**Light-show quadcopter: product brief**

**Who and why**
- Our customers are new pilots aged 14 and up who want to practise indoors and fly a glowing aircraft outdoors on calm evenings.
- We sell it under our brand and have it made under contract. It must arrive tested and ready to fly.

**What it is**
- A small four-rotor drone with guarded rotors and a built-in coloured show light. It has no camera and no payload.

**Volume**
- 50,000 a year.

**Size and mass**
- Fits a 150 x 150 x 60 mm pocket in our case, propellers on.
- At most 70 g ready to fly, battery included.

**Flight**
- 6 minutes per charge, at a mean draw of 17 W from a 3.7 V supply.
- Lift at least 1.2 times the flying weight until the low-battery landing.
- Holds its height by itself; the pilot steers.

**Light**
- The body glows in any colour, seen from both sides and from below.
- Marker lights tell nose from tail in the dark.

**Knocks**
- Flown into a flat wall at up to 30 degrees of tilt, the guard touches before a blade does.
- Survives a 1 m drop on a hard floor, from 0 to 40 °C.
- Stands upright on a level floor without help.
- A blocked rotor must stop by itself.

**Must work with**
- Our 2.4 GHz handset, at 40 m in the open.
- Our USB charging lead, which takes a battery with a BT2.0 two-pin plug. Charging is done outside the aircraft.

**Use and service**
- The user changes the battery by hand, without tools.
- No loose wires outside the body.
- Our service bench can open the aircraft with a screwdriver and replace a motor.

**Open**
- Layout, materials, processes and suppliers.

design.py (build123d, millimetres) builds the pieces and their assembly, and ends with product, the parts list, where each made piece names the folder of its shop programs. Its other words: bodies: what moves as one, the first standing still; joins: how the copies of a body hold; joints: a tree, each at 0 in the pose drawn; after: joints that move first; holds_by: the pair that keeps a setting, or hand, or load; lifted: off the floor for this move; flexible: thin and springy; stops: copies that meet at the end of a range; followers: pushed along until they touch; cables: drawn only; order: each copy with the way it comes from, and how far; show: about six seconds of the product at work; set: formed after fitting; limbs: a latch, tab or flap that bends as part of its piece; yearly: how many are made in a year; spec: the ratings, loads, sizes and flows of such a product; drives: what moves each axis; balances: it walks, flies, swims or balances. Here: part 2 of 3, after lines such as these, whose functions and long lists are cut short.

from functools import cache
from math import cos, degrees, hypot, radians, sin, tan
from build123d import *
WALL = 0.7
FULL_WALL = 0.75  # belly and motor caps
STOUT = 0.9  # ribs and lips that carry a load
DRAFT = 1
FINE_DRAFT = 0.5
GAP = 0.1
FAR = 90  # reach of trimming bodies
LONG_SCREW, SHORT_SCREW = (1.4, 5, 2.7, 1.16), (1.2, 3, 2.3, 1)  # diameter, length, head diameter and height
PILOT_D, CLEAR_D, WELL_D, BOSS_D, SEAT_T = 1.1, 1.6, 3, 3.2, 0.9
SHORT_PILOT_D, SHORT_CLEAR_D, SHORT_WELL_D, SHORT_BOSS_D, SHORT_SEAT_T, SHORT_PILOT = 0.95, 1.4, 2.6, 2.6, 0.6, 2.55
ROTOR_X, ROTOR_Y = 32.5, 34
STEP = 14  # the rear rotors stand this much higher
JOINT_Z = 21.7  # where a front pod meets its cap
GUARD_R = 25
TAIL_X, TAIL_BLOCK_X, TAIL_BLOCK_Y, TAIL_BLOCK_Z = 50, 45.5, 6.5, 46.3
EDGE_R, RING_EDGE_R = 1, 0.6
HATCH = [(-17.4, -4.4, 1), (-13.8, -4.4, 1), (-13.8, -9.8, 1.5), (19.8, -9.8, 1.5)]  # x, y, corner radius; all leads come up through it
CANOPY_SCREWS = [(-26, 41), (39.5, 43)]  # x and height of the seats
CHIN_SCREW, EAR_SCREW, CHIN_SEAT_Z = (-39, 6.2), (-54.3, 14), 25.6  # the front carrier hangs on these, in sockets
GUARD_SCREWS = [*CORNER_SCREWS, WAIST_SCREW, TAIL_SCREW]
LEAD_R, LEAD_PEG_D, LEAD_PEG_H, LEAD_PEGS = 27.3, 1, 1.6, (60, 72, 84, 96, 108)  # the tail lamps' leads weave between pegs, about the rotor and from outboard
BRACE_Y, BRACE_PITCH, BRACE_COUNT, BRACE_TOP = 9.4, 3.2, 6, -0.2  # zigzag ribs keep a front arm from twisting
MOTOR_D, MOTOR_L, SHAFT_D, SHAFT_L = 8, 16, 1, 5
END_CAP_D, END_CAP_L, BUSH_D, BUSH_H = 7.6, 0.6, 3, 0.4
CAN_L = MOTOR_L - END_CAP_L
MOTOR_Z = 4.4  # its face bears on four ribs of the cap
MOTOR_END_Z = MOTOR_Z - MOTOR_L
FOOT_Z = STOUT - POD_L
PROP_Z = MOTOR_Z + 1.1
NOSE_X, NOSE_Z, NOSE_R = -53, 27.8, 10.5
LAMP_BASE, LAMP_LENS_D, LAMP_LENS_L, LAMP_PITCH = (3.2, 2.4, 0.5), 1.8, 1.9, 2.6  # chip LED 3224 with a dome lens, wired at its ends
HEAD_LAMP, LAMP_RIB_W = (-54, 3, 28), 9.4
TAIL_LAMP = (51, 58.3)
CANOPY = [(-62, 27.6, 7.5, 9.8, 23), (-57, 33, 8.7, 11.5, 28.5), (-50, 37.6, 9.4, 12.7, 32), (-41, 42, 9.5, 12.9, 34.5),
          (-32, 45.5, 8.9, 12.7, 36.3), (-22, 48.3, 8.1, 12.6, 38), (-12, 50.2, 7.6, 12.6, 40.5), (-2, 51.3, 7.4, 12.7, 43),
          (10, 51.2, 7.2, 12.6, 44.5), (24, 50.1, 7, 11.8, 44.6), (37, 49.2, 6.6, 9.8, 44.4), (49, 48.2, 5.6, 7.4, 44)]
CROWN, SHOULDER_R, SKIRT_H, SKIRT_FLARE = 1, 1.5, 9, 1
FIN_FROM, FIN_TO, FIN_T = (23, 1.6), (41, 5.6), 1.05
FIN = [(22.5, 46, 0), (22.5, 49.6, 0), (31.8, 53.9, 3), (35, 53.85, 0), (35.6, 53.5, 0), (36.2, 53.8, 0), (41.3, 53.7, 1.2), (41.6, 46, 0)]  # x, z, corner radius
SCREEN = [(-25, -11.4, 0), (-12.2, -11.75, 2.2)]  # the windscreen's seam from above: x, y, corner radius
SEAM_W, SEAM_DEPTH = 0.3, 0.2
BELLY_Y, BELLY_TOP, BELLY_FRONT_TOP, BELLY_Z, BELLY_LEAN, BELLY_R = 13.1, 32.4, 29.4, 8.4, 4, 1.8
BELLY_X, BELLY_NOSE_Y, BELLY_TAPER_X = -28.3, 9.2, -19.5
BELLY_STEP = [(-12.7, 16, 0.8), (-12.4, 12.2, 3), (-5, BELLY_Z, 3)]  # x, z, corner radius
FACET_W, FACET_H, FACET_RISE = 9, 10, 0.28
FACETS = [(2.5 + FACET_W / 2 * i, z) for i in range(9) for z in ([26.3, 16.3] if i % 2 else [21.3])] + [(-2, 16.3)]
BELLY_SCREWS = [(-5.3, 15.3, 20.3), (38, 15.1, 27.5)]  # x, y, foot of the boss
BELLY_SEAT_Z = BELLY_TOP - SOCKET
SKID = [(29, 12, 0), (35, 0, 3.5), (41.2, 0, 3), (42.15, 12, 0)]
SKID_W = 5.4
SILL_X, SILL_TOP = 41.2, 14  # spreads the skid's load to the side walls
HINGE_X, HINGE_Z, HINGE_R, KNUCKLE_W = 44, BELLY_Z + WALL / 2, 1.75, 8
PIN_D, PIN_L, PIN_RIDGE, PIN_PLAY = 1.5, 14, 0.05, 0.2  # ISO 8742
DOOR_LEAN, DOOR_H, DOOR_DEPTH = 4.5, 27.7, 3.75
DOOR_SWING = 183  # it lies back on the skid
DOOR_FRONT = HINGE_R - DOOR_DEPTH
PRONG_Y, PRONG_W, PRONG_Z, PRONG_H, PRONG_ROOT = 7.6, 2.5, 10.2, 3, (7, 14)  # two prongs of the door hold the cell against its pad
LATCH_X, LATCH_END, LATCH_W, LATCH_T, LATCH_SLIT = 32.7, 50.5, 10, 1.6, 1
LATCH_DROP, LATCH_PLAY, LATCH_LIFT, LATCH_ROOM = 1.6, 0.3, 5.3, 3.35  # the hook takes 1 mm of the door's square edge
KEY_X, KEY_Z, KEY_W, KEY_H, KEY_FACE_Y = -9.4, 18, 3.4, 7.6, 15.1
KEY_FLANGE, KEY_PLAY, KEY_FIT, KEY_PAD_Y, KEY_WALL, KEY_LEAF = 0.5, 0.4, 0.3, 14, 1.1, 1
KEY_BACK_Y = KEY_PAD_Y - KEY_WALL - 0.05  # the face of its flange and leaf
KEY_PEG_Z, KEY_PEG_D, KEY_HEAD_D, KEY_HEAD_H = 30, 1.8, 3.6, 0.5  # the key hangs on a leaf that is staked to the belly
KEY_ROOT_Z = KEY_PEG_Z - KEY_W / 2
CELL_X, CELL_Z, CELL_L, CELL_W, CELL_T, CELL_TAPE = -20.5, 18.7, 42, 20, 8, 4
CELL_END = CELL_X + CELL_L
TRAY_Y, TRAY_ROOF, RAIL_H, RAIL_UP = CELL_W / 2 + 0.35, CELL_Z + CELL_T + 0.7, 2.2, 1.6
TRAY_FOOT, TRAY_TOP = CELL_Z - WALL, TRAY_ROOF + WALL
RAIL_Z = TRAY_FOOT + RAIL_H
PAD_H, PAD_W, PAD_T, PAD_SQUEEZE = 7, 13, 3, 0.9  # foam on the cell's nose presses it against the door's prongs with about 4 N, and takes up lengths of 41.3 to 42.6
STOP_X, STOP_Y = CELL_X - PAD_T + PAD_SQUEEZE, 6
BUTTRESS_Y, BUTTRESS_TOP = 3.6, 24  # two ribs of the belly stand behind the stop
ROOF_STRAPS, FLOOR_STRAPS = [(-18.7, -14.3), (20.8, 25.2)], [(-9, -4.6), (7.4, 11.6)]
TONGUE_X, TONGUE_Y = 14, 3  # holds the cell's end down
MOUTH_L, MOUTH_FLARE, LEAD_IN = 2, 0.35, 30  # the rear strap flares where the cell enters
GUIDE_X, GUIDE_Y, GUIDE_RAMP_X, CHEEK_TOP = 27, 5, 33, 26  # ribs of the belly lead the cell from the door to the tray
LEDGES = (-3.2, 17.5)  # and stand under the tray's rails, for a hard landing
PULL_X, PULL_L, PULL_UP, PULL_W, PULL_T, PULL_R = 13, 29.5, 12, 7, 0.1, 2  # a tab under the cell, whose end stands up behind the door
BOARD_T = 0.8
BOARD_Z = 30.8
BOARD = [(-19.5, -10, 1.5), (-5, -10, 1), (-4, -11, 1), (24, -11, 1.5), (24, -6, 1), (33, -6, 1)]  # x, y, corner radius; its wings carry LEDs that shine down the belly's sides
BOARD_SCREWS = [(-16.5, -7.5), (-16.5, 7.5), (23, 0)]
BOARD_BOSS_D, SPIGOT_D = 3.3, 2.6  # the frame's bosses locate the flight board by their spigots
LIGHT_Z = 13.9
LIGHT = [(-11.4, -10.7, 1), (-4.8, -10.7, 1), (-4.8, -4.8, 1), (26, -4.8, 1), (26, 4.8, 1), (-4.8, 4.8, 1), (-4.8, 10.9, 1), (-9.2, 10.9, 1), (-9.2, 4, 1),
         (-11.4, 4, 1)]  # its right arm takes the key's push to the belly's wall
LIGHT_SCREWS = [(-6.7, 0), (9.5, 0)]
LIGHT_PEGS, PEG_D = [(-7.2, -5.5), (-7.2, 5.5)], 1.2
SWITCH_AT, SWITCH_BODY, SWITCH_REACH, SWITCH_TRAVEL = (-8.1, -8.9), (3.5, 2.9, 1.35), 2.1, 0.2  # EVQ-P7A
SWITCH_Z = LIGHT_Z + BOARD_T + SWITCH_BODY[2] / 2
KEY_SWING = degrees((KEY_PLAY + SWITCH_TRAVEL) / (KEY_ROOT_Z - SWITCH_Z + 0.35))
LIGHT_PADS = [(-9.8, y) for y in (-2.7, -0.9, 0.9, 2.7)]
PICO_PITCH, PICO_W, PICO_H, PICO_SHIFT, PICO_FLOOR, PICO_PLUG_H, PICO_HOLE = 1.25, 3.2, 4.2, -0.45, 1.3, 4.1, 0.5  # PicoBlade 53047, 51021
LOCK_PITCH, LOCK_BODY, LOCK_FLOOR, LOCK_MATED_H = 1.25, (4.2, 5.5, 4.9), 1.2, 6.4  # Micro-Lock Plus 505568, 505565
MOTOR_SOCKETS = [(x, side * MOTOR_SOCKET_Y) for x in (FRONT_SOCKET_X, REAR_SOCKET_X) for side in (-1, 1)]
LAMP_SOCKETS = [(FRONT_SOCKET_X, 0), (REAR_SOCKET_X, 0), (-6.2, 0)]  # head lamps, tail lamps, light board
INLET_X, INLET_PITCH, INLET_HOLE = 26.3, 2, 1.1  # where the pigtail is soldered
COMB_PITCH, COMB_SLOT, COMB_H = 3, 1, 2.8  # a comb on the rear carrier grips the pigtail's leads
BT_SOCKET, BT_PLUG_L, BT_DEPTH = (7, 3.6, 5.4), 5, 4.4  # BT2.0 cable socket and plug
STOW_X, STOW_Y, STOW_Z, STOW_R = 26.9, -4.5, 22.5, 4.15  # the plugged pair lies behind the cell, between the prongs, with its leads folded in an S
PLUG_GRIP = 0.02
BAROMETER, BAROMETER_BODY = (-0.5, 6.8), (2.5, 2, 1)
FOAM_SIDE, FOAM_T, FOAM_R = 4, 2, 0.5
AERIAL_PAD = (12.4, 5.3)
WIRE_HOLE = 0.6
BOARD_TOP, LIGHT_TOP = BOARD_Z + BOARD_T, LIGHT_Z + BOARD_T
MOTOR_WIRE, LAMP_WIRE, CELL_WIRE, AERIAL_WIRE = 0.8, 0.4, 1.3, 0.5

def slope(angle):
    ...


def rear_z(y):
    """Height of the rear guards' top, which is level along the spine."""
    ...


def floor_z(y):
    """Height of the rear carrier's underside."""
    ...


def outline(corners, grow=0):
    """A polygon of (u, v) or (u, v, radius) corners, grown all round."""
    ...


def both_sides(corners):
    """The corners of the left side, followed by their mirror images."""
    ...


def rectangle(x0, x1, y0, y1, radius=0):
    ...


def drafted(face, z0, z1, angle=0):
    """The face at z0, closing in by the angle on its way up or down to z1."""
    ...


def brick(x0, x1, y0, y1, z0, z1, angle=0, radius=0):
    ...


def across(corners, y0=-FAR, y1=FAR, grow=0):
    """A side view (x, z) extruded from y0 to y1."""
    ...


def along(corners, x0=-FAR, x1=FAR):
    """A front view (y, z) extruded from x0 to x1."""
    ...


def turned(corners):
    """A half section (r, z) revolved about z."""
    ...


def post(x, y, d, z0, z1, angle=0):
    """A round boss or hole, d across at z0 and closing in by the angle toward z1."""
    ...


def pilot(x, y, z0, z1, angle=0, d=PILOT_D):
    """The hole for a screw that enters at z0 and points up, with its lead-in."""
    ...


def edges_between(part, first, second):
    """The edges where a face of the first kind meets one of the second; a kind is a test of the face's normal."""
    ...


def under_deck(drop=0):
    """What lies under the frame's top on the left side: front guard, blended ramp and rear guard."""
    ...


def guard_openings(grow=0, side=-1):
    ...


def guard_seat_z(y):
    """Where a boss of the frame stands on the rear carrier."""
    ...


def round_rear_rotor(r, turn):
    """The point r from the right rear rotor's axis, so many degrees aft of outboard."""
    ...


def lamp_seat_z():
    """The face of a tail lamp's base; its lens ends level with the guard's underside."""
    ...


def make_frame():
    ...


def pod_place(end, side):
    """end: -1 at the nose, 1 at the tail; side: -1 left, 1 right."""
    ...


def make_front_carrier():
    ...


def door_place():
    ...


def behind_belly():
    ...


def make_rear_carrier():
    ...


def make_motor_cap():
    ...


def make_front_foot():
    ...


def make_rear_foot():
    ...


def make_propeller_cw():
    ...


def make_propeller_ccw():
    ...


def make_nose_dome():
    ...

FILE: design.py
def canopy_section(k, inset):
    x, top, shoulder, knee, knee_z = CANOPY[k]
    before, after = CANOPY[max(k - 1, 0)], CANOPY[min(k + 1, len(CANOPY) - 1)]
    sink = inset * hypot(1, (after[1] - before[1]) / (after[0] - before[0]))
    left = [(inset - knee - SKIRT_FLARE, knee_z - SKIRT_H), (inset - knee, knee_z - 0.3 * sink), (0.75 * inset - shoulder, top - CROWN - sink)]
    right = [(-y, z) for y, z in left]
    with BuildSketch(Plane.YZ.offset(x)) as section:
        with BuildLine():
            Polyline(*reversed(left), *right)
            ThreePointArc(right[-1], (0, top - sink), left[-1])
        make_face()
        fillet(section.vertices().sort_by(Axis.Y)[-2:], SHOULDER_R - inset)
    return section.sketch.face()


@cache
def canopy_body(inset=0):
    """The canopy's skin, or a body that far inside it, less the four scallops that clear the propellers."""
    sections = [canopy_section(k, inset) for k in range(len(CANOPY))]
    with BuildPart() as body:
        loft(sections)
        add([*guard_openings(RING_EDGE_R / 2 + inset), *guard_openings(RING_EDGE_R / 2 + inset, 1)], mode=Mode.SUBTRACT)
    return body.part


@cache
def under_canopy():
    """The frame's top as the canopy's edge follows it."""
    with BuildPart() as seat:
        add(under_deck())
        mirror(about=Plane.XZ)
        add(brick(TAIL_BLOCK_X - 3 * GAP, FAR, -FAR, FAR, rear_z(0) - 1, TAIL_BLOCK_Z + GAP, 3 * DRAFT))
    return seat.part


def canopy_room(inset=WALL):
    with BuildPart() as room:
        add(canopy_body(inset))
        split(bisect_by=Plane.YZ.offset(TAIL_BLOCK_X - 2 * GAP - inset), keep=Keep.BOTTOM)
    return room.part


def fins():
    (x0, y0), (x1, y1), half = FIN_FROM, FIN_TO, FIN_T / 2
    with BuildPart() as pair:
        add(drafted(outline([(x0, y0 - half), (x1 + 0.5, y1 - half, 0.5), (x1 + 0.5, y1 + half, 0.5), (x0, y0 + half)]), 47, 55, DRAFT))
        add(across(FIN), mode=Mode.INTERSECT)
        mirror(about=Plane.XZ)
    return pair.part


def screen_seam():
    """A groove, sunk along the mould's pull, from each front scallop round the windscreen's corner and over the crown."""
    with BuildPart() as seam:
        add(drafted(outline(both_sides(SCREEN)), BELLY_TOP, FAR))
        add([drafted(outline(both_sides(SCREEN), -SEAM_W), BELLY_TOP, FAR), canopy_body(SEAM_DEPTH)], mode=Mode.SUBTRACT)
        split(bisect_by=Plane.YZ.offset(SCREEN[0][0] + 3), keep=Keep.TOP)
    return seam.part


def nose_seat():
    with BuildPart() as seat:
        with Locations((NOSE_X, 0, NOSE_Z)):
            Sphere(NOSE_R + GAP, rotation=(0, 0, 180))
    return seat.part


@cache
def make_canopy():
    with BuildPart() as bosses:
        add([post(x, 0, SHORT_BOSS_D, z, 55, -FINE_DRAFT) for x, z in CANOPY_SCREWS])
        add(canopy_body(WALL / 2), mode=Mode.INTERSECT)
    with BuildPart() as canopy:
        add(canopy_body())
        add(fins())
        add(canopy_room(), mode=Mode.SUBTRACT)
        add(under_canopy(), mode=Mode.SUBTRACT)
        add(nose_seat(), mode=Mode.SUBTRACT)
        add(screen_seam(), mode=Mode.SUBTRACT)
        add(bosses.part)
        add([pilot(x, 0, z, z + 5, FINE_DRAFT, SHORT_PILOT_D) for x, z in CANOPY_SCREWS], mode=Mode.SUBTRACT)
    return canopy.part


def belly_y(z):
    """Half the belly's width at height z."""
    return BELLY_Y - (BELLY_TOP - z) * slope(BELLY_LEAN)


def key_pad(inset=0):
    """The upright patch of wall that the power key goes through."""
    half = KEY_W / 2 + KEY_FLANGE + 0.2 + FULL_WALL - inset
    low = KEY_Z - KEY_H / 2 - KEY_FLANGE - 0.2 - FULL_WALL + inset
    with BuildPart() as pad:
        add(across([(KEY_X - half, low, half - GAP), (KEY_X + half, low, half - GAP), (KEY_X + half + 0.2, BELLY_TOP + 2), (KEY_X - half - 0.2, BELLY_TOP + 2)], -FAR, -8))
        lean, face = slope(FINE_DRAFT), inset * KEY_WALL / FULL_WALL - KEY_PAD_Y
        add(along([(-FAR, 0), (face + KEY_Z * lean, 0), (face - (FAR - KEY_Z) * lean, FAR), (-FAR, FAR)]), mode=Mode.SUBTRACT)
    return pad.part


@cache
def belly_body(inset=0):
    """The belly with its skid, inset from its outer face; it runs on past its top and its rear end."""
    over = 2 * slope(BELLY_LEAN)
    plan = both_sides([(BELLY_X - 5, 2.2 - BELLY_NOSE_Y - over, 0), (BELLY_TAPER_X, -BELLY_Y - over, 8), (60, -BELLY_Y - over, 0)])
    side = [(BELLY_X - 0.1, 45, 0), (BELLY_X + 0.3, BELLY_STEP[0][1], 3), *BELLY_STEP, (50, BELLY_Z, 0), (50, 45, 0)]
    half = SKID_W / 2 - inset
    with BuildPart() as skid:
        add(across(SKID, grow=-inset))
        add(along([(-half, 12), (0.6 - half, inset, 1.2 - inset), (half - 0.6, inset, 1.2 - inset), (half, 12)]), mode=Mode.INTERSECT)
    with BuildPart() as body:
        add(drafted(outline(plan, -inset), BELLY_TOP + 2, 0, BELLY_LEAN))
        add(across(side, grow=-inset), mode=Mode.INTERSECT)
        flank = lambda n: abs(n.Y) > 0.5
        keel = lambda n: abs(n.Y) < 0.01 and n.Z < 0.5 and n.X < 0.5
        fillet(edges_between(body.part, flank, keel), BELLY_R - inset)
        add([skid.part, key_pad(inset)])
    return body.part


def facet():
    """One low diamond of the belly's side."""
    with BuildPart() as diamond:
        with BuildSketch():
            Polygon((FACET_W / 2, 0), (0, FACET_H / 2), (-FACET_W / 2, 0), (0, -FACET_H / 2), align=None)
        loft([diamond.pending_faces[0], Vertex(0, 0, FACET_RISE + 0.02)], ruled=True)
    return diamond.part


def over_belly():
    return across([(-FAR, BELLY_FRONT_TOP), (-13.5, BELLY_FRONT_TOP), (-12.5, BELLY_TOP), (FAR, BELLY_TOP), (FAR, FAR), (-FAR, FAR)])


def key_shape(grow, y0, y1):
    w, h = KEY_W / 2 + grow, KEY_H / 2 + grow
    return across(rectangle(-w, w, -h, h, w - 0.05), y0, y1)


def hinge_bore(d, y0, y1):
    """A round body along the door's hinge, about its axis."""
    return Rot(-90, 0, 0) * post(0, 0, d, y0, y1)


def key_wall_y(z):
    """The outside of the key's patch of wall at height z."""
    return -KEY_PAD_Y - (z - KEY_Z) * slope(FINE_DRAFT)


def key_holes():
    """The holes for the key and for its peg."""
    inside = KEY_WALL + GAP - KEY_PAD_Y
    return [Pos(KEY_X, 0, KEY_Z) * key_shape(KEY_FIT, -FAR, inside), Pos(KEY_X, 0, KEY_PEG_Z) * hinge_bore(KEY_PEG_D + GAP, -FAR, inside)]


def belly_ribs():
    """Sill, the ramps and cheeks that lead the cell into the tray, the ledges under its rails, and the buttresses behind its stop"""
    top, cheek_y = CELL_Z - 0.2, TRAY_Y + GAP
    end, stop = SILL_X + WALL / 2, STOP_X - STOUT - 0.2
    with BuildPart() as ramp:
        add(brick(GUIDE_X, end, GUIDE_Y - WALL / 2, GUIDE_Y + WALL / 2, top, BELLY_Z, -FINE_DRAFT))
        add(across([(GUIDE_RAMP_X, top), (end, SILL_TOP), (end + GAP, SILL_TOP), (end + GAP, top)]), mode=Mode.SUBTRACT)
    with BuildPart() as buttress:
        add(brick(BELLY_X, stop, BUTTRESS_Y - WALL / 2, BUTTRESS_Y + WALL / 2, BUTTRESS_TOP, BELLY_STEP[0][1], -FINE_DRAFT))
        add(across([(stop - 1.5, BUTTRESS_TOP), (stop + GAP, BUTTRESS_TOP - 2.5), (stop + GAP, BUTTRESS_TOP)]), mode=Mode.SUBTRACT)
    cheek = outline([(GUIDE_X, cheek_y), (GUIDE_X + 0.4, cheek_y), (GUIDE_X + 0.4 + 3 / slope(LEAD_IN), cheek_y + 3), (GUIDE_X, cheek_y + 3)])
    with BuildPart() as ribs:
        add([ramp.part, buttress.part, drafted(cheek, HINGE_Z, CHEEK_TOP, FINE_DRAFT)])
        add([brick(x - WALL / 2, x + WALL / 2, TRAY_Y - GAP, BELLY_Y, TRAY_FOOT - 0.2, HINGE_Z, -FINE_DRAFT) for x in LEDGES])
        mirror(about=Plane.XZ)
        add(brick(SILL_X, SILL_X + WALL, -FAR, FAR, SILL_TOP, HINGE_Z, -FINE_DRAFT))
        add(belly_body(WALL / 2), mode=Mode.INTERSECT)
    return ribs.part


@cache
def make_belly():
    hinge = Pos(HINGE_X, 0, HINGE_Z)
    diamonds = [Pos(x, side * (belly_y(z) - 0.02), z) * Rot(-side * (90 + BELLY_LEAN), 0, 0) for x, z in FACETS for side in (-1, 1)]
    bosses = [(x, side * y, z) for x, y, z in BELLY_SCREWS for side in (-1, 1)]
    diamond = facet()
    with BuildPart() as belly:
        add(belly_body())
        add([place * diamond for place in diamonds])
        for x, y, z in bosses:
            add(post(x, y, SHORT_WELL_D + 2 * WALL + 0.2, BELLY_TOP, z, FINE_DRAFT))
            add(brick(x - 0.7, x + 0.7, *sorted((y, 0.75 * y)), BELLY_TOP, z, FINE_DRAFT))
        x, y, z = BELLY_SCREWS[0]
        add(brick(KEY_X, x, GAP - KEY_PAD_Y, -0.75 * y, BELLY_TOP, z, FINE_DRAFT))  # joins the boss beside the key fully to the key's patch of wall
        add([belly_body(FULL_WALL), over_belly(), behind_belly()], mode=Mode.SUBTRACT)
        add(belly_ribs())
        for x, y, z in bosses:
            add([post(x, y, SHORT_WELL_D, BELLY_SEAT_Z - SHORT_SEAT_T, z, -FINE_DRAFT), post(x, y, SHORT_CLEAR_D, z, BELLY_TOP),
                 post(x, y, SHORT_BOSS_D + GAP, BELLY_SEAT_Z, BELLY_TOP, -8)], mode=Mode.SUBTRACT)
        add(key_holes(), mode=Mode.SUBTRACT)

        # Knuckle of the door's hinge
        half = KNUCKLE_W / 2
        add([hinge * hinge_bore(2 * HINGE_R, -half, half), brick(HINGE_X + DOOR_FRONT - 0.6, HINGE_X, -half, half, BELLY_Z, BELLY_Z + FULL_WALL)])
        add(hinge * hinge_bore(PIN_D, -half, half), mode=Mode.SUBTRACT)
    return belly.part


def door_body(inset=0):
    """The door about its hinge, upright."""
    low, high = belly_y(HINGE_Z), belly_y(HINGE_Z + DOOR_H)
    face = Plane.YZ.offset(DOOR_FRONT) * outline([(-low, 0), (low, 0), (high, DOOR_H, 1.5), (-high, DOOR_H, 1.5)], -inset)
    with BuildPart() as body:
        extrude(face, amount=DOOR_DEPTH - inset, taper=DRAFT)
        if not inset:
            fillet(body.edges().group_by(Axis.X)[-1].filter_by(lambda e: abs(e.center().Y) > 1), 0.6)
    return body.part


def prong():
    """The right prong, a tee in section, whose web runs on up the door as a rib. Its end meets the cell squarely"""
    inside, low, high = HINGE_R - WALL / 2, PRONG_Z - PRONG_H / 2, PRONG_Z + PRONG_H / 2
    tip = lambda z: (CELL_END - HINGE_X - z * sin(radians(DOOR_LEAN))) / cos(radians(DOOR_LEAN))
    side = [(inside, 1), (DOOR_FRONT, PRONG_ROOT[0], 2), (tip(low), low, 0.8), (tip(high), high, 0.5), (DOOR_FRONT - 1, PRONG_ROOT[1], 4), (DOOR_FRONT + 1, DOOR_H - 3), (inside, DOOR_H - 0.3)]
    blade = lambda y0, y1, z0, z1: Rot(0, 90, 0) * brick(-z1, -z0, y0, y1, tip(high) - 1, inside, -FINE_DRAFT)
    with BuildPart() as prong:
        add([blade(PRONG_Y - WALL / 2, PRONG_Y + WALL / 2, 0, DOOR_H), blade(PRONG_Y, PRONG_Y + PRONG_W - WALL / 2, PRONG_Z - WALL / 2, PRONG_Z + WALL / 2)])
        add(across(side), mode=Mode.INTERSECT)
    return prong.part


@cache
def make_battery_door():
    gap, end, round_r = KNUCKLE_W / 2 + 0.2, belly_y(HINGE_Z) - 0.2, HINGE_R - GAP
    right = prong()
    with BuildPart() as door:
        add(door_body())
        add(brick(0, HINGE_R, -LATCH_W / 2 - 0.5, LATCH_W / 2 + 0.5, DOOR_H - WALL, DOOR_H - 0.05))  # a square edge for the latch
        add([door_body(WALL), across([(-FAR, 0), (-FAR, HINGE_R + 1), (DOOR_FRONT, HINGE_R + 1), (0, 0)])], mode=Mode.SUBTRACT)
        add(across([(-HINGE_R, -HINGE_R, round_r), (HINGE_R, -HINGE_R, round_r), (HINGE_R, HINGE_R), (-HINGE_R, HINGE_R, round_r)], -end, end))
        add([right, mirror(right, Plane.XZ, mode=Mode.PRIVATE)])
        tie = PRONG_ROOT[0] + 1  # a rib under the pull tab keeps the prongs from spreading
        add(brick(DOOR_FRONT + 0.3, HINGE_R, -FAR, FAR, tie - WALL / 2, tie + WALL / 2) & door_body(WALL / 2))
        add([brick(-FAR, FAR, -gap, gap, -FAR, HINGE_R + 0.4), hinge_bore(PIN_D + PIN_PLAY, -FAR, FAR)], mode=Mode.SUBTRACT)
        with Locations([(HINGE_R, 0, DOOR_H - 5 - 2 * k) for k in range(3)]):  # thumb ribs
            Box(0.6, 9, WALL)
    return door.part


def power_key(staked):
    """The key swings in on its leaf, so that a press anywhere on its face reaches the switch."""
    back, wall, half = -KEY_BACK_Y, key_wall_y(KEY_PEG_Z), KEY_W / 2
    middle, peg = Pos(KEY_X, 0, KEY_Z), Pos(KEY_X, 0, KEY_PEG_Z)
    nub_z, tip = SWITCH_Z - 0.5, SWITCH_AT[1] - SWITCH_REACH - KEY_PLAY
    with BuildPart() as key:
        add(middle * key_shape(0, -KEY_FACE_Y, back))
        fillet(key.faces().sort_by(Axis.Y)[0].edges(), 0.5)

        # Flange, leaf, peg, and the nub that bears on the switch
        add(middle * key_shape(KEY_FLANGE, back, back + KEY_LEAF))
        add(across(rectangle(KEY_X - half, KEY_X + half, KEY_Z, KEY_PEG_Z + half, half - GAP), back, back + KEY_LEAF))
        add(peg * hinge_bore(KEY_W - 2 * GAP, wall + KEY_WALL, back))
        if staked:
            add([peg * hinge_bore(KEY_PEG_D, wall, back), peg * hinge_bore(KEY_HEAD_D, wall - KEY_HEAD_H, wall)])
        else:
            add(peg * hinge_bore(KEY_PEG_D, wall - KEY_HEAD_H * (KEY_HEAD_D / KEY_PEG_D) ** 2, back))
        add(along([(back, nub_z), (tip, nub_z), (tip, nub_z + 1), (back + KEY_LEAF, nub_z + 2), (back, nub_z + 2)], KEY_X - half, KEY_X + half))
    return key.part


def make_power_key():
    return power_key(True)


def roof_arch(x0, x1, room=False):
    """A strap of the tray's roof with its two posts, solid; or the room under it."""
    y, top, lean = TRAY_Y + WALL * (not room), TRAY_TOP - WALL * room, 0.1
    with BuildPart() as arch:
        add(across([(x0 - 0.4, RAIL_Z), (x1 + 0.4, RAIL_Z), (x1, TRAY_TOP), (x0, TRAY_TOP)], grow=0.5 * room))
        add(along([(-y, RAIL_Z), (y, RAIL_Z), (y - lean, top), (lean - y, top)]), mode=Mode.INTERSECT)
    return arch.part

@cache
def make_battery_tray():
    (x0, x1), (x2, x3) = ROOF_STRAPS
    front, rear, outside, board_y = x0 - 0.4, x3 + 0.4, TRAY_Y + WALL, -BOARD[0][1]
    with BuildPart() as tray:
        # The right half: rail, the rib across the rear strap, and the lips that locate the flight board
        add(brick(front, rear, TRAY_Y, outside, TRAY_FOOT, RAIL_Z))
        add(brick(x1, x2, TRAY_Y, outside, RAIL_Z, RAIL_Z + RAIL_UP, FINE_DRAFT))
        x = BOARD_SCREWS[2][0]
        add(along([(0, TRAY_TOP), (board_y, TRAY_TOP), (0, TRAY_TOP + 1.5)], x - WALL / 2, x + WALL / 2))
        add(brick(x0 + 1, x1 - 1, board_y + GAP, board_y + GAP + STOUT, TRAY_TOP, BOARD_TOP - GAP, DRAFT))
        add(brick(BOARD[0][0] - GAP - STOUT, BOARD[0][0] - GAP, 3, 5, TRAY_TOP, BOARD_TOP - GAP, DRAFT))
        add(brick(BOARD[3][0] + GAP, BOARD[3][0] + GAP + STOUT, 7.2, 9.2, TRAY_TOP, BOARD_TOP - GAP, DRAFT))
        mirror(about=Plane.XZ)
        add([roof_arch(*strap) - roof_arch(*strap, True) for strap in ROOF_STRAPS])
        for start, end in FLOOR_STRAPS:
            add(across([(start, TRAY_FOOT), (end, TRAY_FOOT), (end, CELL_Z - 0.4), (end - 0.7, CELL_Z), (start, CELL_Z)], -TRAY_Y, TRAY_Y))
        add(brick(TONGUE_X, x2 + 1, -TONGUE_Y, TONGUE_Y, TRAY_ROOF, TRAY_TOP))
        add(brick(STOP_X - STOUT, x0 + 1, -STOP_Y, STOP_Y, TRAY_ROOF, TRAY_TOP))
        add(brick(STOP_X - STOUT, STOP_X, -STOP_Y, STOP_Y, TRAY_ROOF, CELL_Z + 0.5, FINE_DRAFT))

        # The mouth flares
        flare = [(rear - MOUTH_L, TRAY_Y - 0.15), (rear + GAP, TRAY_Y + MOUTH_FLARE)]
        add(drafted(outline(both_sides([(x, -y) for x, y in flare])), TRAY_FOOT, TRAY_ROOF, FINE_DRAFT), mode=Mode.SUBTRACT)
        add(across([(x3 - 0.7, TRAY_ROOF), (rear, TRAY_ROOF), (rear, TRAY_TOP - 0.1)], GAP - TRAY_Y, TRAY_Y - GAP), mode=Mode.SUBTRACT)
        for x, y in BOARD_SCREWS:
            add(post(x, y, SHORT_WELL_D + 2 * WALL + GAP, TRAY_TOP - 0.2, BOARD_Z, FINE_DRAFT))
            add([post(x, y, SHORT_WELL_D, TRAY_ROOF, BOARD_Z - SHORT_SEAT_T), post(x, y, SHORT_CLEAR_D, TRAY_ROOF, BOARD_Z)], mode=Mode.SUBTRACT)
        for x, y in LIGHT_SCREWS:
            add(post(x, y, SHORT_BOSS_D, LIGHT_TOP, TRAY_FOOT, -DRAFT))
            add(pilot(x, y, LIGHT_TOP, CELL_Z - WALL, FINE_DRAFT, SHORT_PILOT_D), mode=Mode.SUBTRACT)
        for x, y in LIGHT_PEGS:
            add([post(x, y, PEG_D + 0.6, LIGHT_TOP, TRAY_FOOT, -DRAFT), Pos(x, y) * turned(
                [(0, LIGHT_TOP), (PEG_D / 2, LIGHT_TOP), (PEG_D / 2, LIGHT_Z), (PEG_D / 2 - 0.25, LIGHT_Z - 0.5), (0, LIGHT_Z - 0.5)])])
    return tray.part


def pins(x, y, ways, pitch=PICO_PITCH):
    """The pins of a socket at (x, y), in a row along y."""
    return [(x, y + (k - (ways - 1) / 2) * pitch) for k in range(ways)]


def bare_board(corners, holes):
    shape = outline(corners)
    with BuildPart() as board:
        extrude(shape, amount=BOARD_T)
        for d, places in holes:
            with Locations(places):
                Hole(d / 2)
    return board.part


def make_flight_board():
    pico = [pin for socket in LAMP_SOCKETS for pin in pins(*socket, 4)]
    return bare_board(both_sides(BOARD), [(SPIGOT_D + GAP, BOARD_SCREWS), (PICO_HOLE, pico), (INLET_HOLE, pins(INLET_X, 0, 2, INLET_PITCH)), (WIRE_HOLE, [AERIAL_PAD])])


def make_light_board():
    return bare_board(LIGHT, [(SHORT_CLEAR_D + GAP, LIGHT_SCREWS), (PEG_D + GAP, LIGHT_PEGS), (WIRE_HOLE, LIGHT_PADS)])


def cut_sheet(length, width, thickness, radius=FOAM_R):
    with BuildPart() as sheet:
        with BuildSketch():
            RectangleRounded(length, width, radius)
        extrude(amount=thickness)
    return sheet.part


def make_cell_pad():
    return cut_sheet(PAD_H, PAD_W, PAD_T)


def make_barometer_foam():
    return cut_sheet(FOAM_SIDE, FOAM_SIDE, FOAM_T)


def make_pull_tab():
    """About the underside of its glued end."""
    end, top = PULL_L + PULL_R, PULL_T + PULL_R + PULL_UP
    with BuildPart() as tab:
        add(across([(0, 0), (end + PULL_T, 0, PULL_R + PULL_T), (end + PULL_T, top), (end, top), (end, PULL_T, PULL_R), (0, PULL_T)], -PULL_W / 2, PULL_W / 2))
        fillet(tab.edges().filter_by(Axis.Z).group_by(Axis.X)[0] + tab.edges().filter_by(Axis.X).group_by(Axis.Z)[-1], PULL_R)
    return tab.part


# Bought pieces

def make_motor_can():
    """About its front face."""
    with BuildPart() as can:
        Cylinder(MOTOR_D / 2, CAN_L, align=(Align.CENTER, Align.CENTER, Align.MAX))
        fillet(can.edges().group_by(Axis.Z)[-1], 0.3)
        Cylinder(BUSH_D / 2, 2 * BUSH_H)
        with Locations((0, 0, BUSH_H)):
            Hole(SHAFT_D / 2 + 0.03)
    return can.part


def make_motor_end_cap():
    with BuildPart() as cap:
        with Locations((0, 0, -CAN_L)):
            Cylinder(END_CAP_D / 2, END_CAP_L, align=(Align.CENTER, Align.CENTER, Align.MAX))
        chamfer(cap.edges().group_by(Axis.Z)[0], GAP)
    return cap.part


def make_motor_shaft():
    with BuildPart() as shaft:
        with Locations((0, 0, SHAFT_L)):
            Cylinder(SHAFT_D / 2, SHAFT_L + CAN_L - GAP, align=(Align.CENTER, Align.CENTER, Align.MAX))
        chamfer(shaft.edges().group_by(Axis.Z)[-1], 0.1)
    return shaft.part


def screw(d, length, head_d, head_h):
    r, head = d / 2, head_d / 2
    with BuildPart() as screw:
        add(turned([(0, -length), (0.1 * d, -length), (r, 0.8 * d - length), (r, 0), (head, 0), (head, 0.58 * head_h), (head - 0.4, head_h), (0, head_h)]))
        with Locations((0, 0, head_h)):
            for turn in (0, 90):
                Box(d, d / 4, d, rotation=(0, 0, turn), mode=Mode.SUBTRACT)
    return screw.part


def make_short_screw():
    return screw(*SHORT_SCREW)


def make_long_screw():
    return screw(*LONG_SCREW)


def make_hinge_pin():
    """About its middle, where three grooves raise the ridges that bite into the knuckle."""
    with BuildPart() as pin:
        Cylinder(PIN_D / 2, PIN_L)
        chamfer(pin.edges().filter_by(GeomType.CIRCLE), 0.2)
        with PolarLocations(PIN_D / 2 + PIN_RIDGE - 0.25, 3):
            Cylinder(0.25, PIN_L / 3)
    return pin.part


def make_lamp():
    """A chip LED about the face of its base, lens up."""
    with BuildPart() as lamp:
        Box(*LAMP_BASE, align=(Align.CENTER, Align.CENTER, Align.MAX))
        Cylinder(LAMP_LENS_D / 2, LAMP_LENS_L, align=(Align.CENTER, Align.CENTER, Align.MIN))
        fillet(lamp.edges().group_by(Axis.Z)[-1], LAMP_LENS_D / 2 - GAP)
    return lamp.part


def make_cell():
    """About the lower edge of its front end."""
    with BuildPart() as cell:
        Box(CELL_L - CELL_TAPE, CELL_W, CELL_T, align=(Align.MIN, Align.CENTER, Align.MIN))
        fillet(cell.edges().filter_by(Axis.X), 2)
    return cell.part


def make_cell_protection():
    with BuildPart() as tape:
        with Locations((CELL_L - CELL_TAPE, 0, 0)):
            Box(CELL_TAPE, CELL_W - 1, CELL_T - 1, align=(Align.MIN, Align.CENTER, Align.MIN))
        fillet(tape.edges().filter_by(Axis.X), 1)
    return tape.part


def pico_tongue(ways, grip=0):
    """The part of a plug that its socket takes, with the rib that keys it."""
    half, x = (ways - 1) * PICO_PITCH / 2 + 1 + grip, PICO_SHIFT
    with BuildPart() as tongue:
        add(brick(x - 1.1, x + 1.1, -half, half, PICO_FLOOR, PICO_H))
        add(brick(x, x + PICO_W / 2, -0.4, 0.4, PICO_FLOOR + 1, PICO_H))
    return tongue.part


def pico_shell(ways, z0, z1):
    half = (ways - 1) * PICO_PITCH / 2 + 1.5
    return brick(PICO_SHIFT - PICO_W / 2, PICO_SHIFT + PICO_W / 2, -half, half, z0, z1)


def pico_socket(ways):
    with BuildPart() as socket:
        add(pico_shell(ways, 0, PICO_H))
        add(pico_tongue(ways), mode=Mode.SUBTRACT)
        add([post(*pin, PICO_HOLE - 0.05, 0, -BOARD_T - 1) for pin in pins(0, 0, ways)])
    return socket.part


def pico_plug(ways):
    with BuildPart() as plug:
        add([pico_tongue(ways, PLUG_GRIP), pico_shell(ways, PICO_H, PICO_FLOOR + PICO_PLUG_H)])
    return plug.part


def lock_tongue(grip=0):
    """The part of a motor plug that its socket takes, with the lock that keys it."""
    width, length, height = LOCK_BODY
    with BuildPart() as tongue:
        add(brick(0.5 - width / 2, 0.9, 0.6 - length / 2 - grip, length / 2 - 0.6 + grip, LOCK_FLOOR, height))
        add(brick(0, width / 2 - 0.4, -1, 1, LOCK_FLOOR + 1, height))
    return tongue.part


def make_motor_socket():
    with BuildPart() as socket:
        Box(*LOCK_BODY, align=(Align.CENTER, Align.CENTER, Align.MIN))
        add(lock_tongue(), mode=Mode.SUBTRACT)
        with Locations(pins(LOCK_BODY[0] / 2, 0, 2, LOCK_PITCH)):  # solder tails
            Box(0.4, 0.4, 0.2, align=(Align.CENTER, Align.CENTER, Align.MIN))
    return socket.part


def make_motor_plug():
    width, length, height = LOCK_BODY
    with BuildPart() as plug:
        add([lock_tongue(PLUG_GRIP), brick(0.2 - width / 2, width / 2, 0.3 - length / 2, length / 2 - 0.3, height, LOCK_MATED_H)])
    return plug.part


def make_lamp_socket():
    return pico_socket(4)


def make_lamp_plug():
    return pico_plug(4)


def bt_shell(x0, x1):
    """A length of the battery connector's housing, on edge, with two grooves on each side for finger and thumb."""
    _, width, height = BT_SOCKET
    with BuildPart() as shell:
        add(brick(x0, x1, -width / 2, width / 2, -height / 2, height / 2))
        with Locations(((x0 + x1) / 2, 0, 0)), GridLocations(1.6, width, 2, 2):
            Box(0.6, 0.4, height, mode=Mode.SUBTRACT)
    return shell.part


def bt_tongue(grip=0):
    """The part of the battery plug that the socket takes, with the rib that keys it."""
    mouth = BT_SOCKET[0]
    with BuildPart() as tongue:
        add([brick(mouth - BT_DEPTH, mouth, -1.1, 1.1, -2.2 - grip, 2.2 + grip), brick(mouth - BT_DEPTH + 1, mouth, 0, 1.4, -0.5, 0.5)])
    return tongue.part


def make_battery_socket():
    """About the end that its leads leave by."""
    with BuildPart() as socket:
        add(bt_shell(0, BT_SOCKET[0]))
        add(bt_tongue(), mode=Mode.SUBTRACT)
    return socket.part


def make_battery_plug():
    with BuildPart() as plug:
        add([bt_tongue(PLUG_GRIP), bt_shell(BT_SOCKET[0], BT_SOCKET[0] + BT_PLUG_L)])
    return plug.part


def make_barometer():
    with BuildPart() as sensor:
        Box(*BAROMETER_BODY, align=(Align.CENTER, Align.CENTER, Align.MIN))
    return sensor.part


def make_power_switch():
    """A side-push tactile switch, about the middle of its underside."""
    with BuildPart() as body:
        Box(*SWITCH_BODY, align=(Align.CENTER, Align.CENTER, Align.MIN))
        add(brick(-0.9, 0.9, -SWITCH_BODY[1], SWITCH_TRAVEL, 0.25, SWITCH_BODY[2] - 0.25), mode=Mode.SUBTRACT)
    return body.part


def make_switch_plunger():
    with BuildPart() as plunger:
        add(brick(-0.85, 0.85, -SWITCH_REACH, 0, 0.3, SWITCH_BODY[2] - 0.3))
    return plunger.part


# Leads

def lead(d, colour, corners, sheath="pvc"):
    """A wire in the airframe along straight runs, bent round each corner at a little over three diameters."""
    points = [Vector(c) for c in corners]
    ways = [(b - a).normalized() for a, b in zip(points, points[1:])]
    through = [(points[0], ways[0])]
    for corner, before, after in zip(points[1:], ways, ways[1:]):
        reach = max(3.15 * d * slope(before.get_angle(after) / 2), d)
        through += [(corner - before * reach, before), (corner + after * reach, after)]
    through.append((points[-1], ways[-1]))
    return {"d": d, "finish": f"{colour} {sheath}", "through": [["airframe", list(point), list(way)] for point, way in through]}


def into_plug(pin, z, height=PICO_FLOOR + PICO_PLUG_H):
    """The last corner and the end of a lead that drops into a plug from height z."""
    x, y = pin[0] + PICO_SHIFT, pin[1]
    return [(x, y, z), (x, y, BOARD_TOP + height)]


NOTCH_X, UNDER_NECK = HATCH[0][0], BOARD_TOP + 1.8  # the front leads run aft at this height, and come up through the hatch's notch


def motor_leads(k):
    """From the end cap, up the pod's duct and along the arm to the board."""
    end, side = ROTORS[k]
    leads = []
    for n, (pin, colour) in enumerate(zip(pins(*MOTOR_SOCKETS[k], 2, LOCK_PITCH), ("red", "blue") if end == side else ("white", "black"))):
        outer = n if side > 0 else 1 - n
        x, y, z = end * ROTOR_X + 0.9 * (0.5 - outer), side * ((5.1 if end > 0 else 3) + 0.9 * outer), JOINT_Z + STEP * (end > 0)
        run = z + BRACE_TOP + MOTOR_WIRE / 2 + GAP
        pod_way = [(x, side * (ROTOR_Y - v), w) for v, w in ((-0.9, z + MOTOR_END_Z), (-0.9, z - 14.6), (4.4, z - 14.6), (4.9, run))]
        front_way = [(x, y, run), (x, y, UNDER_NECK), (NOTCH_X + 1.2, y, UNDER_NECK), (NOTCH_X + 1.2, y, 41.8)]
        body_way = front_way if end < 0 else [(x, y, run), (27.5, y, run), (21, pin[1], 41)]
        leads.append(lead(MOTOR_WIRE, colour, pod_way + body_way + into_plug(pin, body_way[-1][2], LOCK_MATED_H)))
    return leads


def head_lamp_leads():
    """Under the dome's rim and, all four together, under the neck to the hatch."""
    x, y, z = HEAD_LAMP
    leads = []
    for n, pin in enumerate(pins(*LAMP_SOCKETS[0], 4)):
        side, outer, row, layer = (-1 if n < 2 else 1), n in (0, 3), n % 2, n // 2
        start, middle, lane, high = side * (y + LAMP_PITCH * (outer - 0.5)), side * (0.25 + 0.5 * outer), 0.5 * row - 2.15, UNDER_NECK + 0.5 * layer
        rise, up = -30.2 - 0.5 * layer, NOTCH_X + 2.2 - 0.5 * layer
        way = [(x + LAMP_BASE[2], start, z), (-49.5, start, z), (-45.5, middle, 24 + 0.5 * layer), (-39, middle, 24 + 0.5 * layer), (-35, lane, 24 + 0.5 * layer),
               (rise, lane, 24 + 0.5 * layer), (rise, lane, high), (up, lane, high), (up, lane, 40 + 0.6 * n)]
        leads.append(lead(LAMP_WIRE, "red" if n % 2 == 0 else "black", way + into_plug(pin, way[-1][2])))
    return leads


def tail_lamp_leads():
    """Round the rear guards between the pegs of the carrier's floor, then over the latch to the hatch."""
    leads = []
    for n, pin in enumerate(pins(*LAMP_SOCKETS[1], 4)):
        side, outer = (-1 if n < 2 else 1), n in (0, 3)
        x, z, lift = TAIL_LAMP[0] + LAMP_PITCH * (0.5 - outer), lamp_seat_z() + LAMP_BASE[2] + LAMP_WIRE / 2, 0.5 * (1 - outer)
        pegged = [(u, side * v, floor_z(v) + WALL + 0.5 + lift) for u, v in (round_rear_rotor(LEAD_R, turn) for turn in LEAD_PEGS)]
        free = [(u, side * v, rear_z(v) - 2.1 + lift) for u, v in (round_rear_rotor(GUARD_R + 1.4, turn) for turn in range(126, 170, 12))]
        spine = side * (3.2 + 0.6 * outer)
        way = [(x, side * TAIL_LAMP[1], z), (x, side * (TAIL_LAMP[1] - 2.6), z), *pegged, *free, (35, spine, 40.4), (21, spine, 40.4)]
        leads.append(lead(LAMP_WIRE, "red" if n % 2 == 0 else "black", way + into_plug(pin, 40.4)))
    return leads


def light_leads():
    """From the light board, round the front of the cell, under the neck and up through the hatch."""
    leads = []
    for (x, y), pin, colour in zip(LIGHT_PADS, pins(*LAMP_SOCKETS[2], 4), ("yellow", "green", "red", "black")):
        lane, rise, up = 1.2 + y / 3.6, STOP_X - STOUT - 0.7, NOTCH_X + 0.8
        way = [(x, y, LIGHT_TOP), (x, y, 17.4), (-14, y, 17.4), (-21, lane, 17.5), (rise, lane, 17.5), (rise, lane, UNDER_NECK), (up, lane, UNDER_NECK), (up, lane, 43.5)]
        leads.append(lead(LAMP_WIRE, colour, way + into_plug(pin, 43.5)))
    return leads


def cell_leads():
    """The cell's own leads, and the pigtail: unfolded, its socket hangs 30 outside the door, where both hands plug it."""
    plug_x, comb_z, back = STOW_X + BT_SOCKET[0] + BT_PLUG_L, BOARD_TOP + STOW_R + GAP, STOW_Y + 2 * STOW_R
    aft, fore = plug_x + STOW_R, STOW_X - STOW_R
    leads = []
    for (_, y), colour in zip(pins(INLET_X, 0, 2, INLET_PITCH), ("red", "black")):
        z, beside = STOW_Z - y, back + 1.8
        leads.append(lead(CELL_WIRE, colour, [(CELL_END, beside, z), (aft, beside, z), (aft, STOW_Y, z), (plug_x, STOW_Y, z)], "silicone"))
        drop, slot = LATCH_X + STOW_R + 0.8 * (y + 1), y * COMB_PITCH / INLET_PITCH
        leads.append(lead(CELL_WIRE, colour, [(INLET_X, y, BOARD_TOP), (INLET_X, slot, comb_z), (drop, slot, comb_z), (drop, back, z), (fore, back, z),
                                              (fore, STOW_Y, z), (STOW_X, STOW_Y, z)], "silicone"))
    return leads


def aerial():
    """A quarter wave at 2.4 GHz, 31 long, under the canopy's roof."""
    x, y = AERIAL_PAD
    return lead(AERIAL_WIRE, "white", [(x, y, BOARD_TOP), (x, y, 40), (x, 4, 47), (x - 15, 4, 47)])


def upward(x, y, z):
    """The place of a screw whose head bears up against height z."""
    return Pos(x, y, z) * Rot(180, 0, 0)


ROTORS = [(-1, -1), (-1, 1), (1, -1), (1, 1)]  # (end, side)
ROTOR_NAMES = ["front left", "front right", "rear left", "rear right"]
PROP_TURNS = [-67, 30, -88, 100]
GUARD_SCREW_PLACES = [upward(x, side * y, guard_seat_z(y) - SHORT_SEAT_T) for x, y in GUARD_SCREWS for side in (-1, 1)]
LIGHT_SCREW_PLACES = [upward(x, y, LIGHT_Z) for x, y in LIGHT_SCREWS]
CANOPY_SCREW_PLACES = [upward(x, 0, z - SHORT_SEAT_T) for x, z in CANOPY_SCREWS]
BELLY_SCREW_PLACES = [upward(x, side * y, BELLY_SEAT_Z - SHORT_SEAT_T) for x, y, _ in BELLY_SCREWS for side in (-1, 1)]
CHIN_SCREW_PLACES = [upward(x, side * y, CHIN_SEAT_Z - SEAT_T) for x, y in (CHIN_SCREW, EAR_SCREW) for side in (-1, 1)]
BOARD_SCREW_PLACES = [upward(x, y, BOARD_Z - SHORT_SEAT_T) for x, y in BOARD_SCREWS]

if __name__ == "__main__":
    pods = [pod_place(*rotor) for rotor in ROTORS]
    motors = [place * Pos(0, 0, MOTOR_Z) for place in pods]
    hubs = [Pos(place.position) * Pos(0, 0, PROP_Z) * Rot(0, 0, turn) for place, turn in zip(pods, PROP_TURNS)]
    cap, front_foot, rear_foot, cw, ccw = make_motor_cap(), make_front_foot(), make_rear_foot(), make_propeller_cw(), make_propeller_ccw()
    can, end_cap, shaft, lamp = make_motor_can(), make_motor_end_cap(), make_motor_shaft(), make_lamp()
    motor_socket, motor_plug, lamp_socket, lamp_plug = make_motor_socket(), make_motor_plug(), make_lamp_socket(), make_lamp_plug()
    short_screw, long_screw = make_short_screw(), make_long_screw()
    assembly = Compound(children=[
        make_frame(),  # Frame-1
        make_front_carrier(),  # Front carrier-1
        make_rear_carrier(),  # Rear carrier-1
        make_canopy(),  # Canopy-1
        make_belly(),  # Belly-1
        make_battery_tray(),  # Battery tray-1
        door_place() * make_battery_door(),  # Battery door-1
        Pos(HINGE_X, 0, HINGE_Z) * Rot(-90, 0, 0) * make_hinge_pin(),  # Hinge pin-1
        Pos(NOSE_X, 0, NOSE_Z) * make_nose_dome(),  # Nose dome-1
        make_power_key(),  # Power key-1
        *[place * cap for place in pods],  # Motor cap
        *[place * Pos(0, 0, FOOT_Z) * front_foot for place in pods[:2]],  # Front foot
        *[place * Pos(0, 0, FOOT_Z) * rear_foot for place in pods[2:]],  # Rear foot
        *[place * can for place in motors],  # Motor can
        *[place * end_cap for place in motors],  # Motor end cap
        *[place * shaft for place in motors],  # Motor shaft
        *[place * cw for place in hubs[::3]],  # Propeller CW
        *[place * ccw for place in hubs[1:3]],  # Propeller CCW
        Pos(0, 0, BOARD_Z) * make_flight_board(),  # Flight board-1
        Pos(*BAROMETER, BOARD_TOP) * make_barometer(),  # Barometer-1
        Pos(*BAROMETER, BOARD_TOP + BAROMETER_BODY[2]) * make_barometer_foam(),  # Barometer foam-1
        *[Pos(x, y, BOARD_TOP) * motor_socket for x, y in MOTOR_SOCKETS],  # Motor socket
        *[Pos(x, y, BOARD_TOP) * motor_plug for x, y in MOTOR_SOCKETS],  # Motor plug
        *[Pos(x, y, BOARD_TOP) * lamp_socket for x, y in LAMP_SOCKETS],  # Lamp socket
        *[Pos(x, y, BOARD_TOP) * lamp_plug for x, y in LAMP_SOCKETS],  # Lamp plug
        Pos(STOW_X, STOW_Y, STOW_Z) * make_battery_socket(),  # Battery socket-1
        Pos(STOW_X, STOW_Y, STOW_Z) * make_battery_plug(),  # Battery plug-1
        Pos(0, 0, LIGHT_Z) * make_light_board(),  # Light board-1
        Pos(*SWITCH_AT, LIGHT_TOP) * make_power_switch(),  # Power switch-1
        Pos(*SWITCH_AT, LIGHT_TOP) * make_switch_plunger(),  # Switch plunger-1
        Pos(CELL_X, 0, CELL_Z) * make_cell(),  # Cell-1
        Pos(CELL_X, 0, CELL_Z) * make_cell_protection(),  # Cell protection-1
        Pos(STOP_X, 0, CELL_Z + CELL_T / 2) * Rot(0, 90, 0) * make_cell_pad(),  # Cell pad-1
        Pos(PULL_X, 0, CELL_Z - PULL_T) * make_pull_tab(),  # Pull tab-1
        *[Pos(HEAD_LAMP[0], side * HEAD_LAMP[1], HEAD_LAMP[2]) * Rot(0, -90, 0) * Rot(0, 0, 90) * lamp for side in (-1, 1)],  # Head lamp
        *[Pos(TAIL_LAMP[0], side * TAIL_LAMP[1], lamp_seat_z()) * Rot(180, 0, 0) * lamp for side in (-1, 1)],  # Tail lamp
        *[place * short_screw for place in GUARD_SCREW_PLACES + BOARD_SCREW_PLACES + LIGHT_SCREW_PLACES + CANOPY_SCREW_PLACES + BELLY_SCREW_PLACES],  # Short screw
        *[place * long_screw for place in CHIN_SCREW_PLACES],  # Long screw
    ])


def copies(name, first, last=None):
    return [f"{name}-{k}" for k in range(first, (last or first) + 1)]


def put(names, way, travel):
    return {"put": names, "from": way, "travel": travel}


def moulded(folder, material, finish):
    return {"folder": folder, "material": material, "finish": finish}


def carrier_steps(end, first):
    """Feet, motors and caps go into a carrier's two pods from above."""
    motors = [put([f"Motor {part}-{k}" for part in ("can", "end cap", "shaft")], UP, 25) for k in (first, first + 1)]
    return [{"put": [f"{end} carrier-1"]}, put(copies(f"{end} foot", 1, 2), UP, 30), *motors, put(copies("Motor cap", first, first + 1), UP, 20)]


UP, DOWN, AFT = [0, 0, 1], [0, 0, -1], [1, 0, 0]
MILKY = "#efeeea plastic"  # unpigmented, so that the show light comes through
MOTOR = "coreless motor 8 x 16, shaft 1, 3.7 V 1.6 A, 45000 rpm"
CELL = "lithium polymer pouch cell 802040, 3.7 V, 0.6 Ah, 25 C, with protection board and thermistor"
SWITCH = "side-push tactile switch EVQ-P7A, 12 V 50 mA, 2.2 N"
PROPELLERS = ["Propeller CW-1", "Propeller CCW-1", "Propeller CCW-2", "Propeller CW-2"]
TOP_RPM = 30000  # at 1.6 A on a fresh cell under load; a half-spent one gives 27700, and the hover takes 23400
SPIN = {name: -1 if end == side else 1 for name, (end, side) in zip(ROTOR_NAMES, ROTORS)}

product = {
    "name": "Light-show quadcopter drone",
    "yearly": 50000,
    "pieces": {
        "Frame": moulded("frame", "PP", "white plastic"),
        "Front carrier": moulded("front_carrier", "PP", "white plastic"),
        "Rear carrier": moulded("rear_carrier", "PP", "white plastic"),
        "Canopy": moulded("canopy", "PP", "#0c1116 plastic"),
        "Belly": moulded("belly", "PP", MILKY),
        "Battery tray": moulded("battery_tray", "PP", MILKY),
        "Battery door": moulded("battery_door", "PP", MILKY),
        "Nose dome": moulded("nose_dome", "PP", "#dde2e5 plastic"),
        "Power key": {**moulded("power_key", "ABS", "black plastic"), "set": True},
        "Motor cap": moulded("motor_cap", "PP", "white plastic"),
        "Front foot": moulded("front_foot", "TPE", "#e6dfcc rubber"),
        "Rear foot": moulded("rear_foot", "TPE", "#e6dfcc rubber"),
        "Propeller CW": moulded("propeller_cw", "PP", "#14181d plastic"),
        "Propeller CCW": moulded("propeller_ccw", "PP", "#14181d plastic"),
        "Flight board": {"folder": "flight_board", "material": "FR4", "finish": "green"},
        "Light board": {"folder": "light_board", "material": "FR4", "finish": "white"},
        "Cell pad": {"folder": "cell_pad", "material": "foam", "finish": "black foam"},
        "Barometer foam": {"folder": "barometer_foam", "material": "foam", "finish": "black foam"},
        "Pull tab": {"folder": "pull_tab", "material": "PET", "finish": "clear", "flexible": True},
        "Motor can": {"bought": MOTOR, "material": "steel, nickel plated", "finish": "nickel", "grams": 3.2},
        "Motor end cap": {"bought": MOTOR, "material": "PA6", "finish": "#ece6d6 plastic", "grams": 0.15},
        "Motor shaft": {"bought": MOTOR, "material": "stainless steel", "finish": "steel", "grams": 0.15},
        "Cell": {"bought": CELL, "material": "foil pouch, lithium polymer", "finish": "silver foil", "grams": 12.5},
        "Cell protection": {"bought": CELL, "material": "circuit board under polyimide tape", "finish": "yellow tape", "grams": 0.7},
        "Battery socket": {"bought": "BT2.0 battery socket on a pigtail, 2 pins, 9 A, 15 A peak", "material": "PA6", "finish": "white plastic", "grams": 0.15},
        "Battery plug": {"bought": "BT2.0 battery plug, 2 pins, 9 A, 15 A peak", "material": "PA6", "finish": "white plastic", "grams": 0.12},
        "Motor socket": {"bought": "Micro-Lock Plus socket 505568-0271, 2 pins, 3.6 A", "material": "PA6", "finish": "black plastic", "grams": 0.11},
        "Motor plug": {"bought": "Micro-Lock Plus plug 505565-0201, 2 pins, 3.6 A", "material": "PA6", "finish": "black plastic", "grams": 0.05},
        "Lamp socket": {"bought": "PicoBlade socket 53047-0410, 4 pins", "material": "PA6", "finish": "ivory plastic", "grams": 0.08},
        "Lamp plug": {"bought": "PicoBlade plug 51021-0400, 4 pins", "material": "PA6", "finish": "white plastic", "grams": 0.05},
        "Barometer": {"bought": "pressure sensor BMP280, 3 V", "material": "steel", "finish": "steel", "grams": 0.01},
        "Power switch": {"bought": SWITCH, "material": "PA6", "finish": "steel", "grams": 0.03},
        "Switch plunger": {"bought": SWITCH, "material": "PA6", "finish": "black plastic", "grams": 0.01},
        "Head lamp": {"bought": "chip LED 3224 with dome lens, white, 3 V 20 mA, with soldered leads", "material": "epoxy", "finish": "clear", "grams": 0.02},
        "Tail lamp": {"bought": "chip LED 3224 with dome lens, red, 2 V 20 mA, with soldered leads", "material": "epoxy", "finish": "red plastic", "grams": 0.02},
        "Hinge pin": {"bought": f"grooved pin ISO 8742 {PIN_D} x {PIN_L}", "material": "stainless steel", "finish": "steel", "grams": 0.19},
        "Short screw": {"bought": f"TAPPING {SHORT_SCREW[0]}x{SHORT_SCREW[1]}"},
        "Long screw": {"bought": f"TAPPING {LONG_SCREW[0]}x{LONG_SCREW[1]}"},
    },
    "bodies": {
        "airframe": ["Frame-1"],
        **{f"{name} rotor": [f"Motor shaft-{k + 1}", PROPELLERS[k]] for k, name in enumerate(ROTOR_NAMES)},
        "door": ["Battery door-1"],
        "plunger": ["Switch plunger-1"],
    },
    "joins": [
        *[[PROPELLERS[k], f"Motor shaft-{k + 1}", "press"] for k in range(4)],
        *[[f"Motor can-{k + 1}", carrier, "press"] for k, carrier in enumerate(2 * ["Front carrier-1"] + 2 * ["Rear carrier-1"])],
        *[[f"Motor cap-{k + 1}", carrier, "snap"] for k, carrier in enumerate(2 * ["Front carrier-1"] + 2 * ["Rear carrier-1"])],
        *[[lamp, "Front carrier-1", "press"] for lamp in copies("Head lamp", 1, 2)],
        *[[lamp, "Rear carrier-1", "press"] for lamp in copies("Tail lamp", 1, 2)],
        *[[socket, "Flight board-1", "solder"] for socket in copies("Motor socket", 1, 4) + copies("Lamp socket", 1, 3)],
        # The plugs hold by their locks, and come out by hand
        *[[f"{kind} plug-{k + 1}", f"{kind} socket-{k + 1}", "press"] for kind, count in (("Motor", 4), ("Lamp", 3), ("Battery", 1)) for k in range(count)],
        ["Power switch-1", "Light board-1", "solder"],
        ["Barometer-1", "Flight board-1", "solder"],
        ["Barometer foam-1", "Barometer-1", "glue"],  # a dot beside the vent
        ["Cell pad-1", "Cell-1", "glue"],  # self-adhesive
        ["Power key-1", "Belly-1", "stake"],
        ["Pull tab-1", "Cell-1", "glue"],
        ["Hinge pin-1", "Belly-1", "press"],
    ],
    "joints": [
        *[{"name": name, "type": "hinge", "on": "airframe", "moves": f"{name} rotor", "at": list(pod_place(*rotor).position), "axis": UP}
          for name, rotor in zip(ROTOR_NAMES, ROTORS)],
        # The door is opened with the aircraft in the hand; on the floor it stops a little past level.
        {"name": "door", "type": "hinge", "on": "airframe", "moves": "door", "at": [HINGE_X, 0, HINGE_Z], "axis": [0, 1, 0], "range": [0, DOOR_SWING],
         "after": {"door latch": LATCH_LIFT}, "holds_by": ["Rear carrier-1", "Battery door-1"], "lifted": True},
        {"name": "switch", "type": "slide", "on": "airframe", "moves": "plunger", "at": [*SWITCH_AT, SWITCH_Z], "axis": [0, 1, 0],
         "range": [0, SWITCH_TRAVEL]},
    ],
    # The switch's own spring returns its plunger, and the leaf returns the key.
    "followers": [{"joint": "switch", "between": ["Switch plunger-1", "power key"], "toward": -1}],
    "limbs": [{"name": "door latch", "of": "Rear carrier-1", "at": [LATCH_X, 0, floor_z(0) + LATCH_T / 2], "axis": [0, -1, 0], "range": [0, LATCH_LIFT],
               "box": [[LATCH_X + GAP, -(LATCH_W + LATCH_SLIT) / 2, floor_z(0) - 2], [LATCH_END + 1, (LATCH_W + LATCH_SLIT) / 2, floor_z(0) + 2]]},
              {"name": "power key", "of": "Power key-1", "at": [KEY_X, KEY_LEAF / 2 - KEY_BACK_Y, KEY_ROOT_Z], "axis": [1, 0, 0], "range": [0, KEY_SWING],
               "box": [[KEY_X - KEY_W, -KEY_FACE_Y - 1, KEY_Z - KEY_H], [KEY_X + KEY_W, 0, KEY_ROOT_Z]]}],
    "stops": [
        {"joint": "door", "at": 0, "between": ["Battery door-1", "Belly-1"]},
        {"joint": "door", "at": DOOR_SWING, "between": ["Battery door-1", "Belly-1"]},
        {"joint": "switch", "at": SWITCH_TRAVEL, "between": ["Switch plunger-1", "Power switch-1"]},
    ],
    # A rotor lifts 26 g at its rated torque, and takes 0.00075 N m to lift its 16 g in the hover.
    # With the drop in cell, plugs and leads, all four lift 107 g on a fresh cell, 93 g on a half-spent one and 86 g at 3.1 V, where it lands.
    "drives": [{"joint": name, "by": [f"Motor can-{k + 1}", f"Motor shaft-{k + 1}"], "rated": 0.0012, "peak": 0.0025, "speed": 6 * TOP_RPM}
               for k, name in enumerate(ROTOR_NAMES)],
    "balances": True,  # it flies, steered by hand from its handset, and holds its height by the barometer
    # Rails
    #   VBAT, 3.7 V from the cell through its protection board (10 A lasting), leads of 0.33 mm2, the BT2.0 pair, the pigtail and the 10 A fuse F1:
    #   3 A in the hover and 6.8 A at full throttle, both with all lights, and 13.5 A for the 50 ms of a step on all four rotors.
    #   VSW, VBAT through the high-side switch Q6, which the power key starts and the controller holds on: 60 mA for the regulator U5.
    #   +3V0, 3.0 V from U5: 60 mA for controller, radio and sensors.
    #   VLED, 3.0 V from VBAT by the 0.5 A regulator U6, which +3V0 turns on and which needs 3.1 V: 0.25 A with the show light at full white.
    # Loads
    #   Motors: VBAT and the low-side MOSFETs Q1 to Q4, 1.6 A each (3.3 A for the moment of a step), by the 3.6 A plugs J2 to J5 and two leads of 0.13 mm2.
    #   Each has a shunt, R21 to R24, on an input of the controller, which holds its mean current to 3.3 A.
    #   Head and tail lamps: VBAT, a resistor each and the low-side MOSFET Q5, by J6 and J7 and two leads a lamp.
    #   Show light: eight groups of a red, a green and a blue LED on VLED; four under the flight board by Q8 to Q10, and four under the light board.
    #   Light board: power key, data, VLED and ground by J8 and four leads.
    #   Gyroscope, accelerometer and barometer lie on the flight board's I2C bus; the radio has a wire aerial.
    # Stop: on the power key, a lost link, the handset's stop or a blocked rotor the controller turns the gates off, and their pull-downs keep them off.
    #   A rotor counts as blocked when for 0.2 s it takes over 70 % of the stall current of its throttle (duty x cell volts / 0.74 ohm; a free one takes 32 % at most).
    #   That holds from the idle, 15 % and 0.5 A, upward; below it the gates are off. A rotor that drags is cut at 1.8 A rms over 2 s. The flyback diodes bear 2 A.
    # No brakes, no encoders.
    "cables": [*(wire for k in range(4) for wire in motor_leads(k)), *head_lamp_leads(), *tail_lamp_leads(), *light_leads(), *cell_leads(), aerial()],
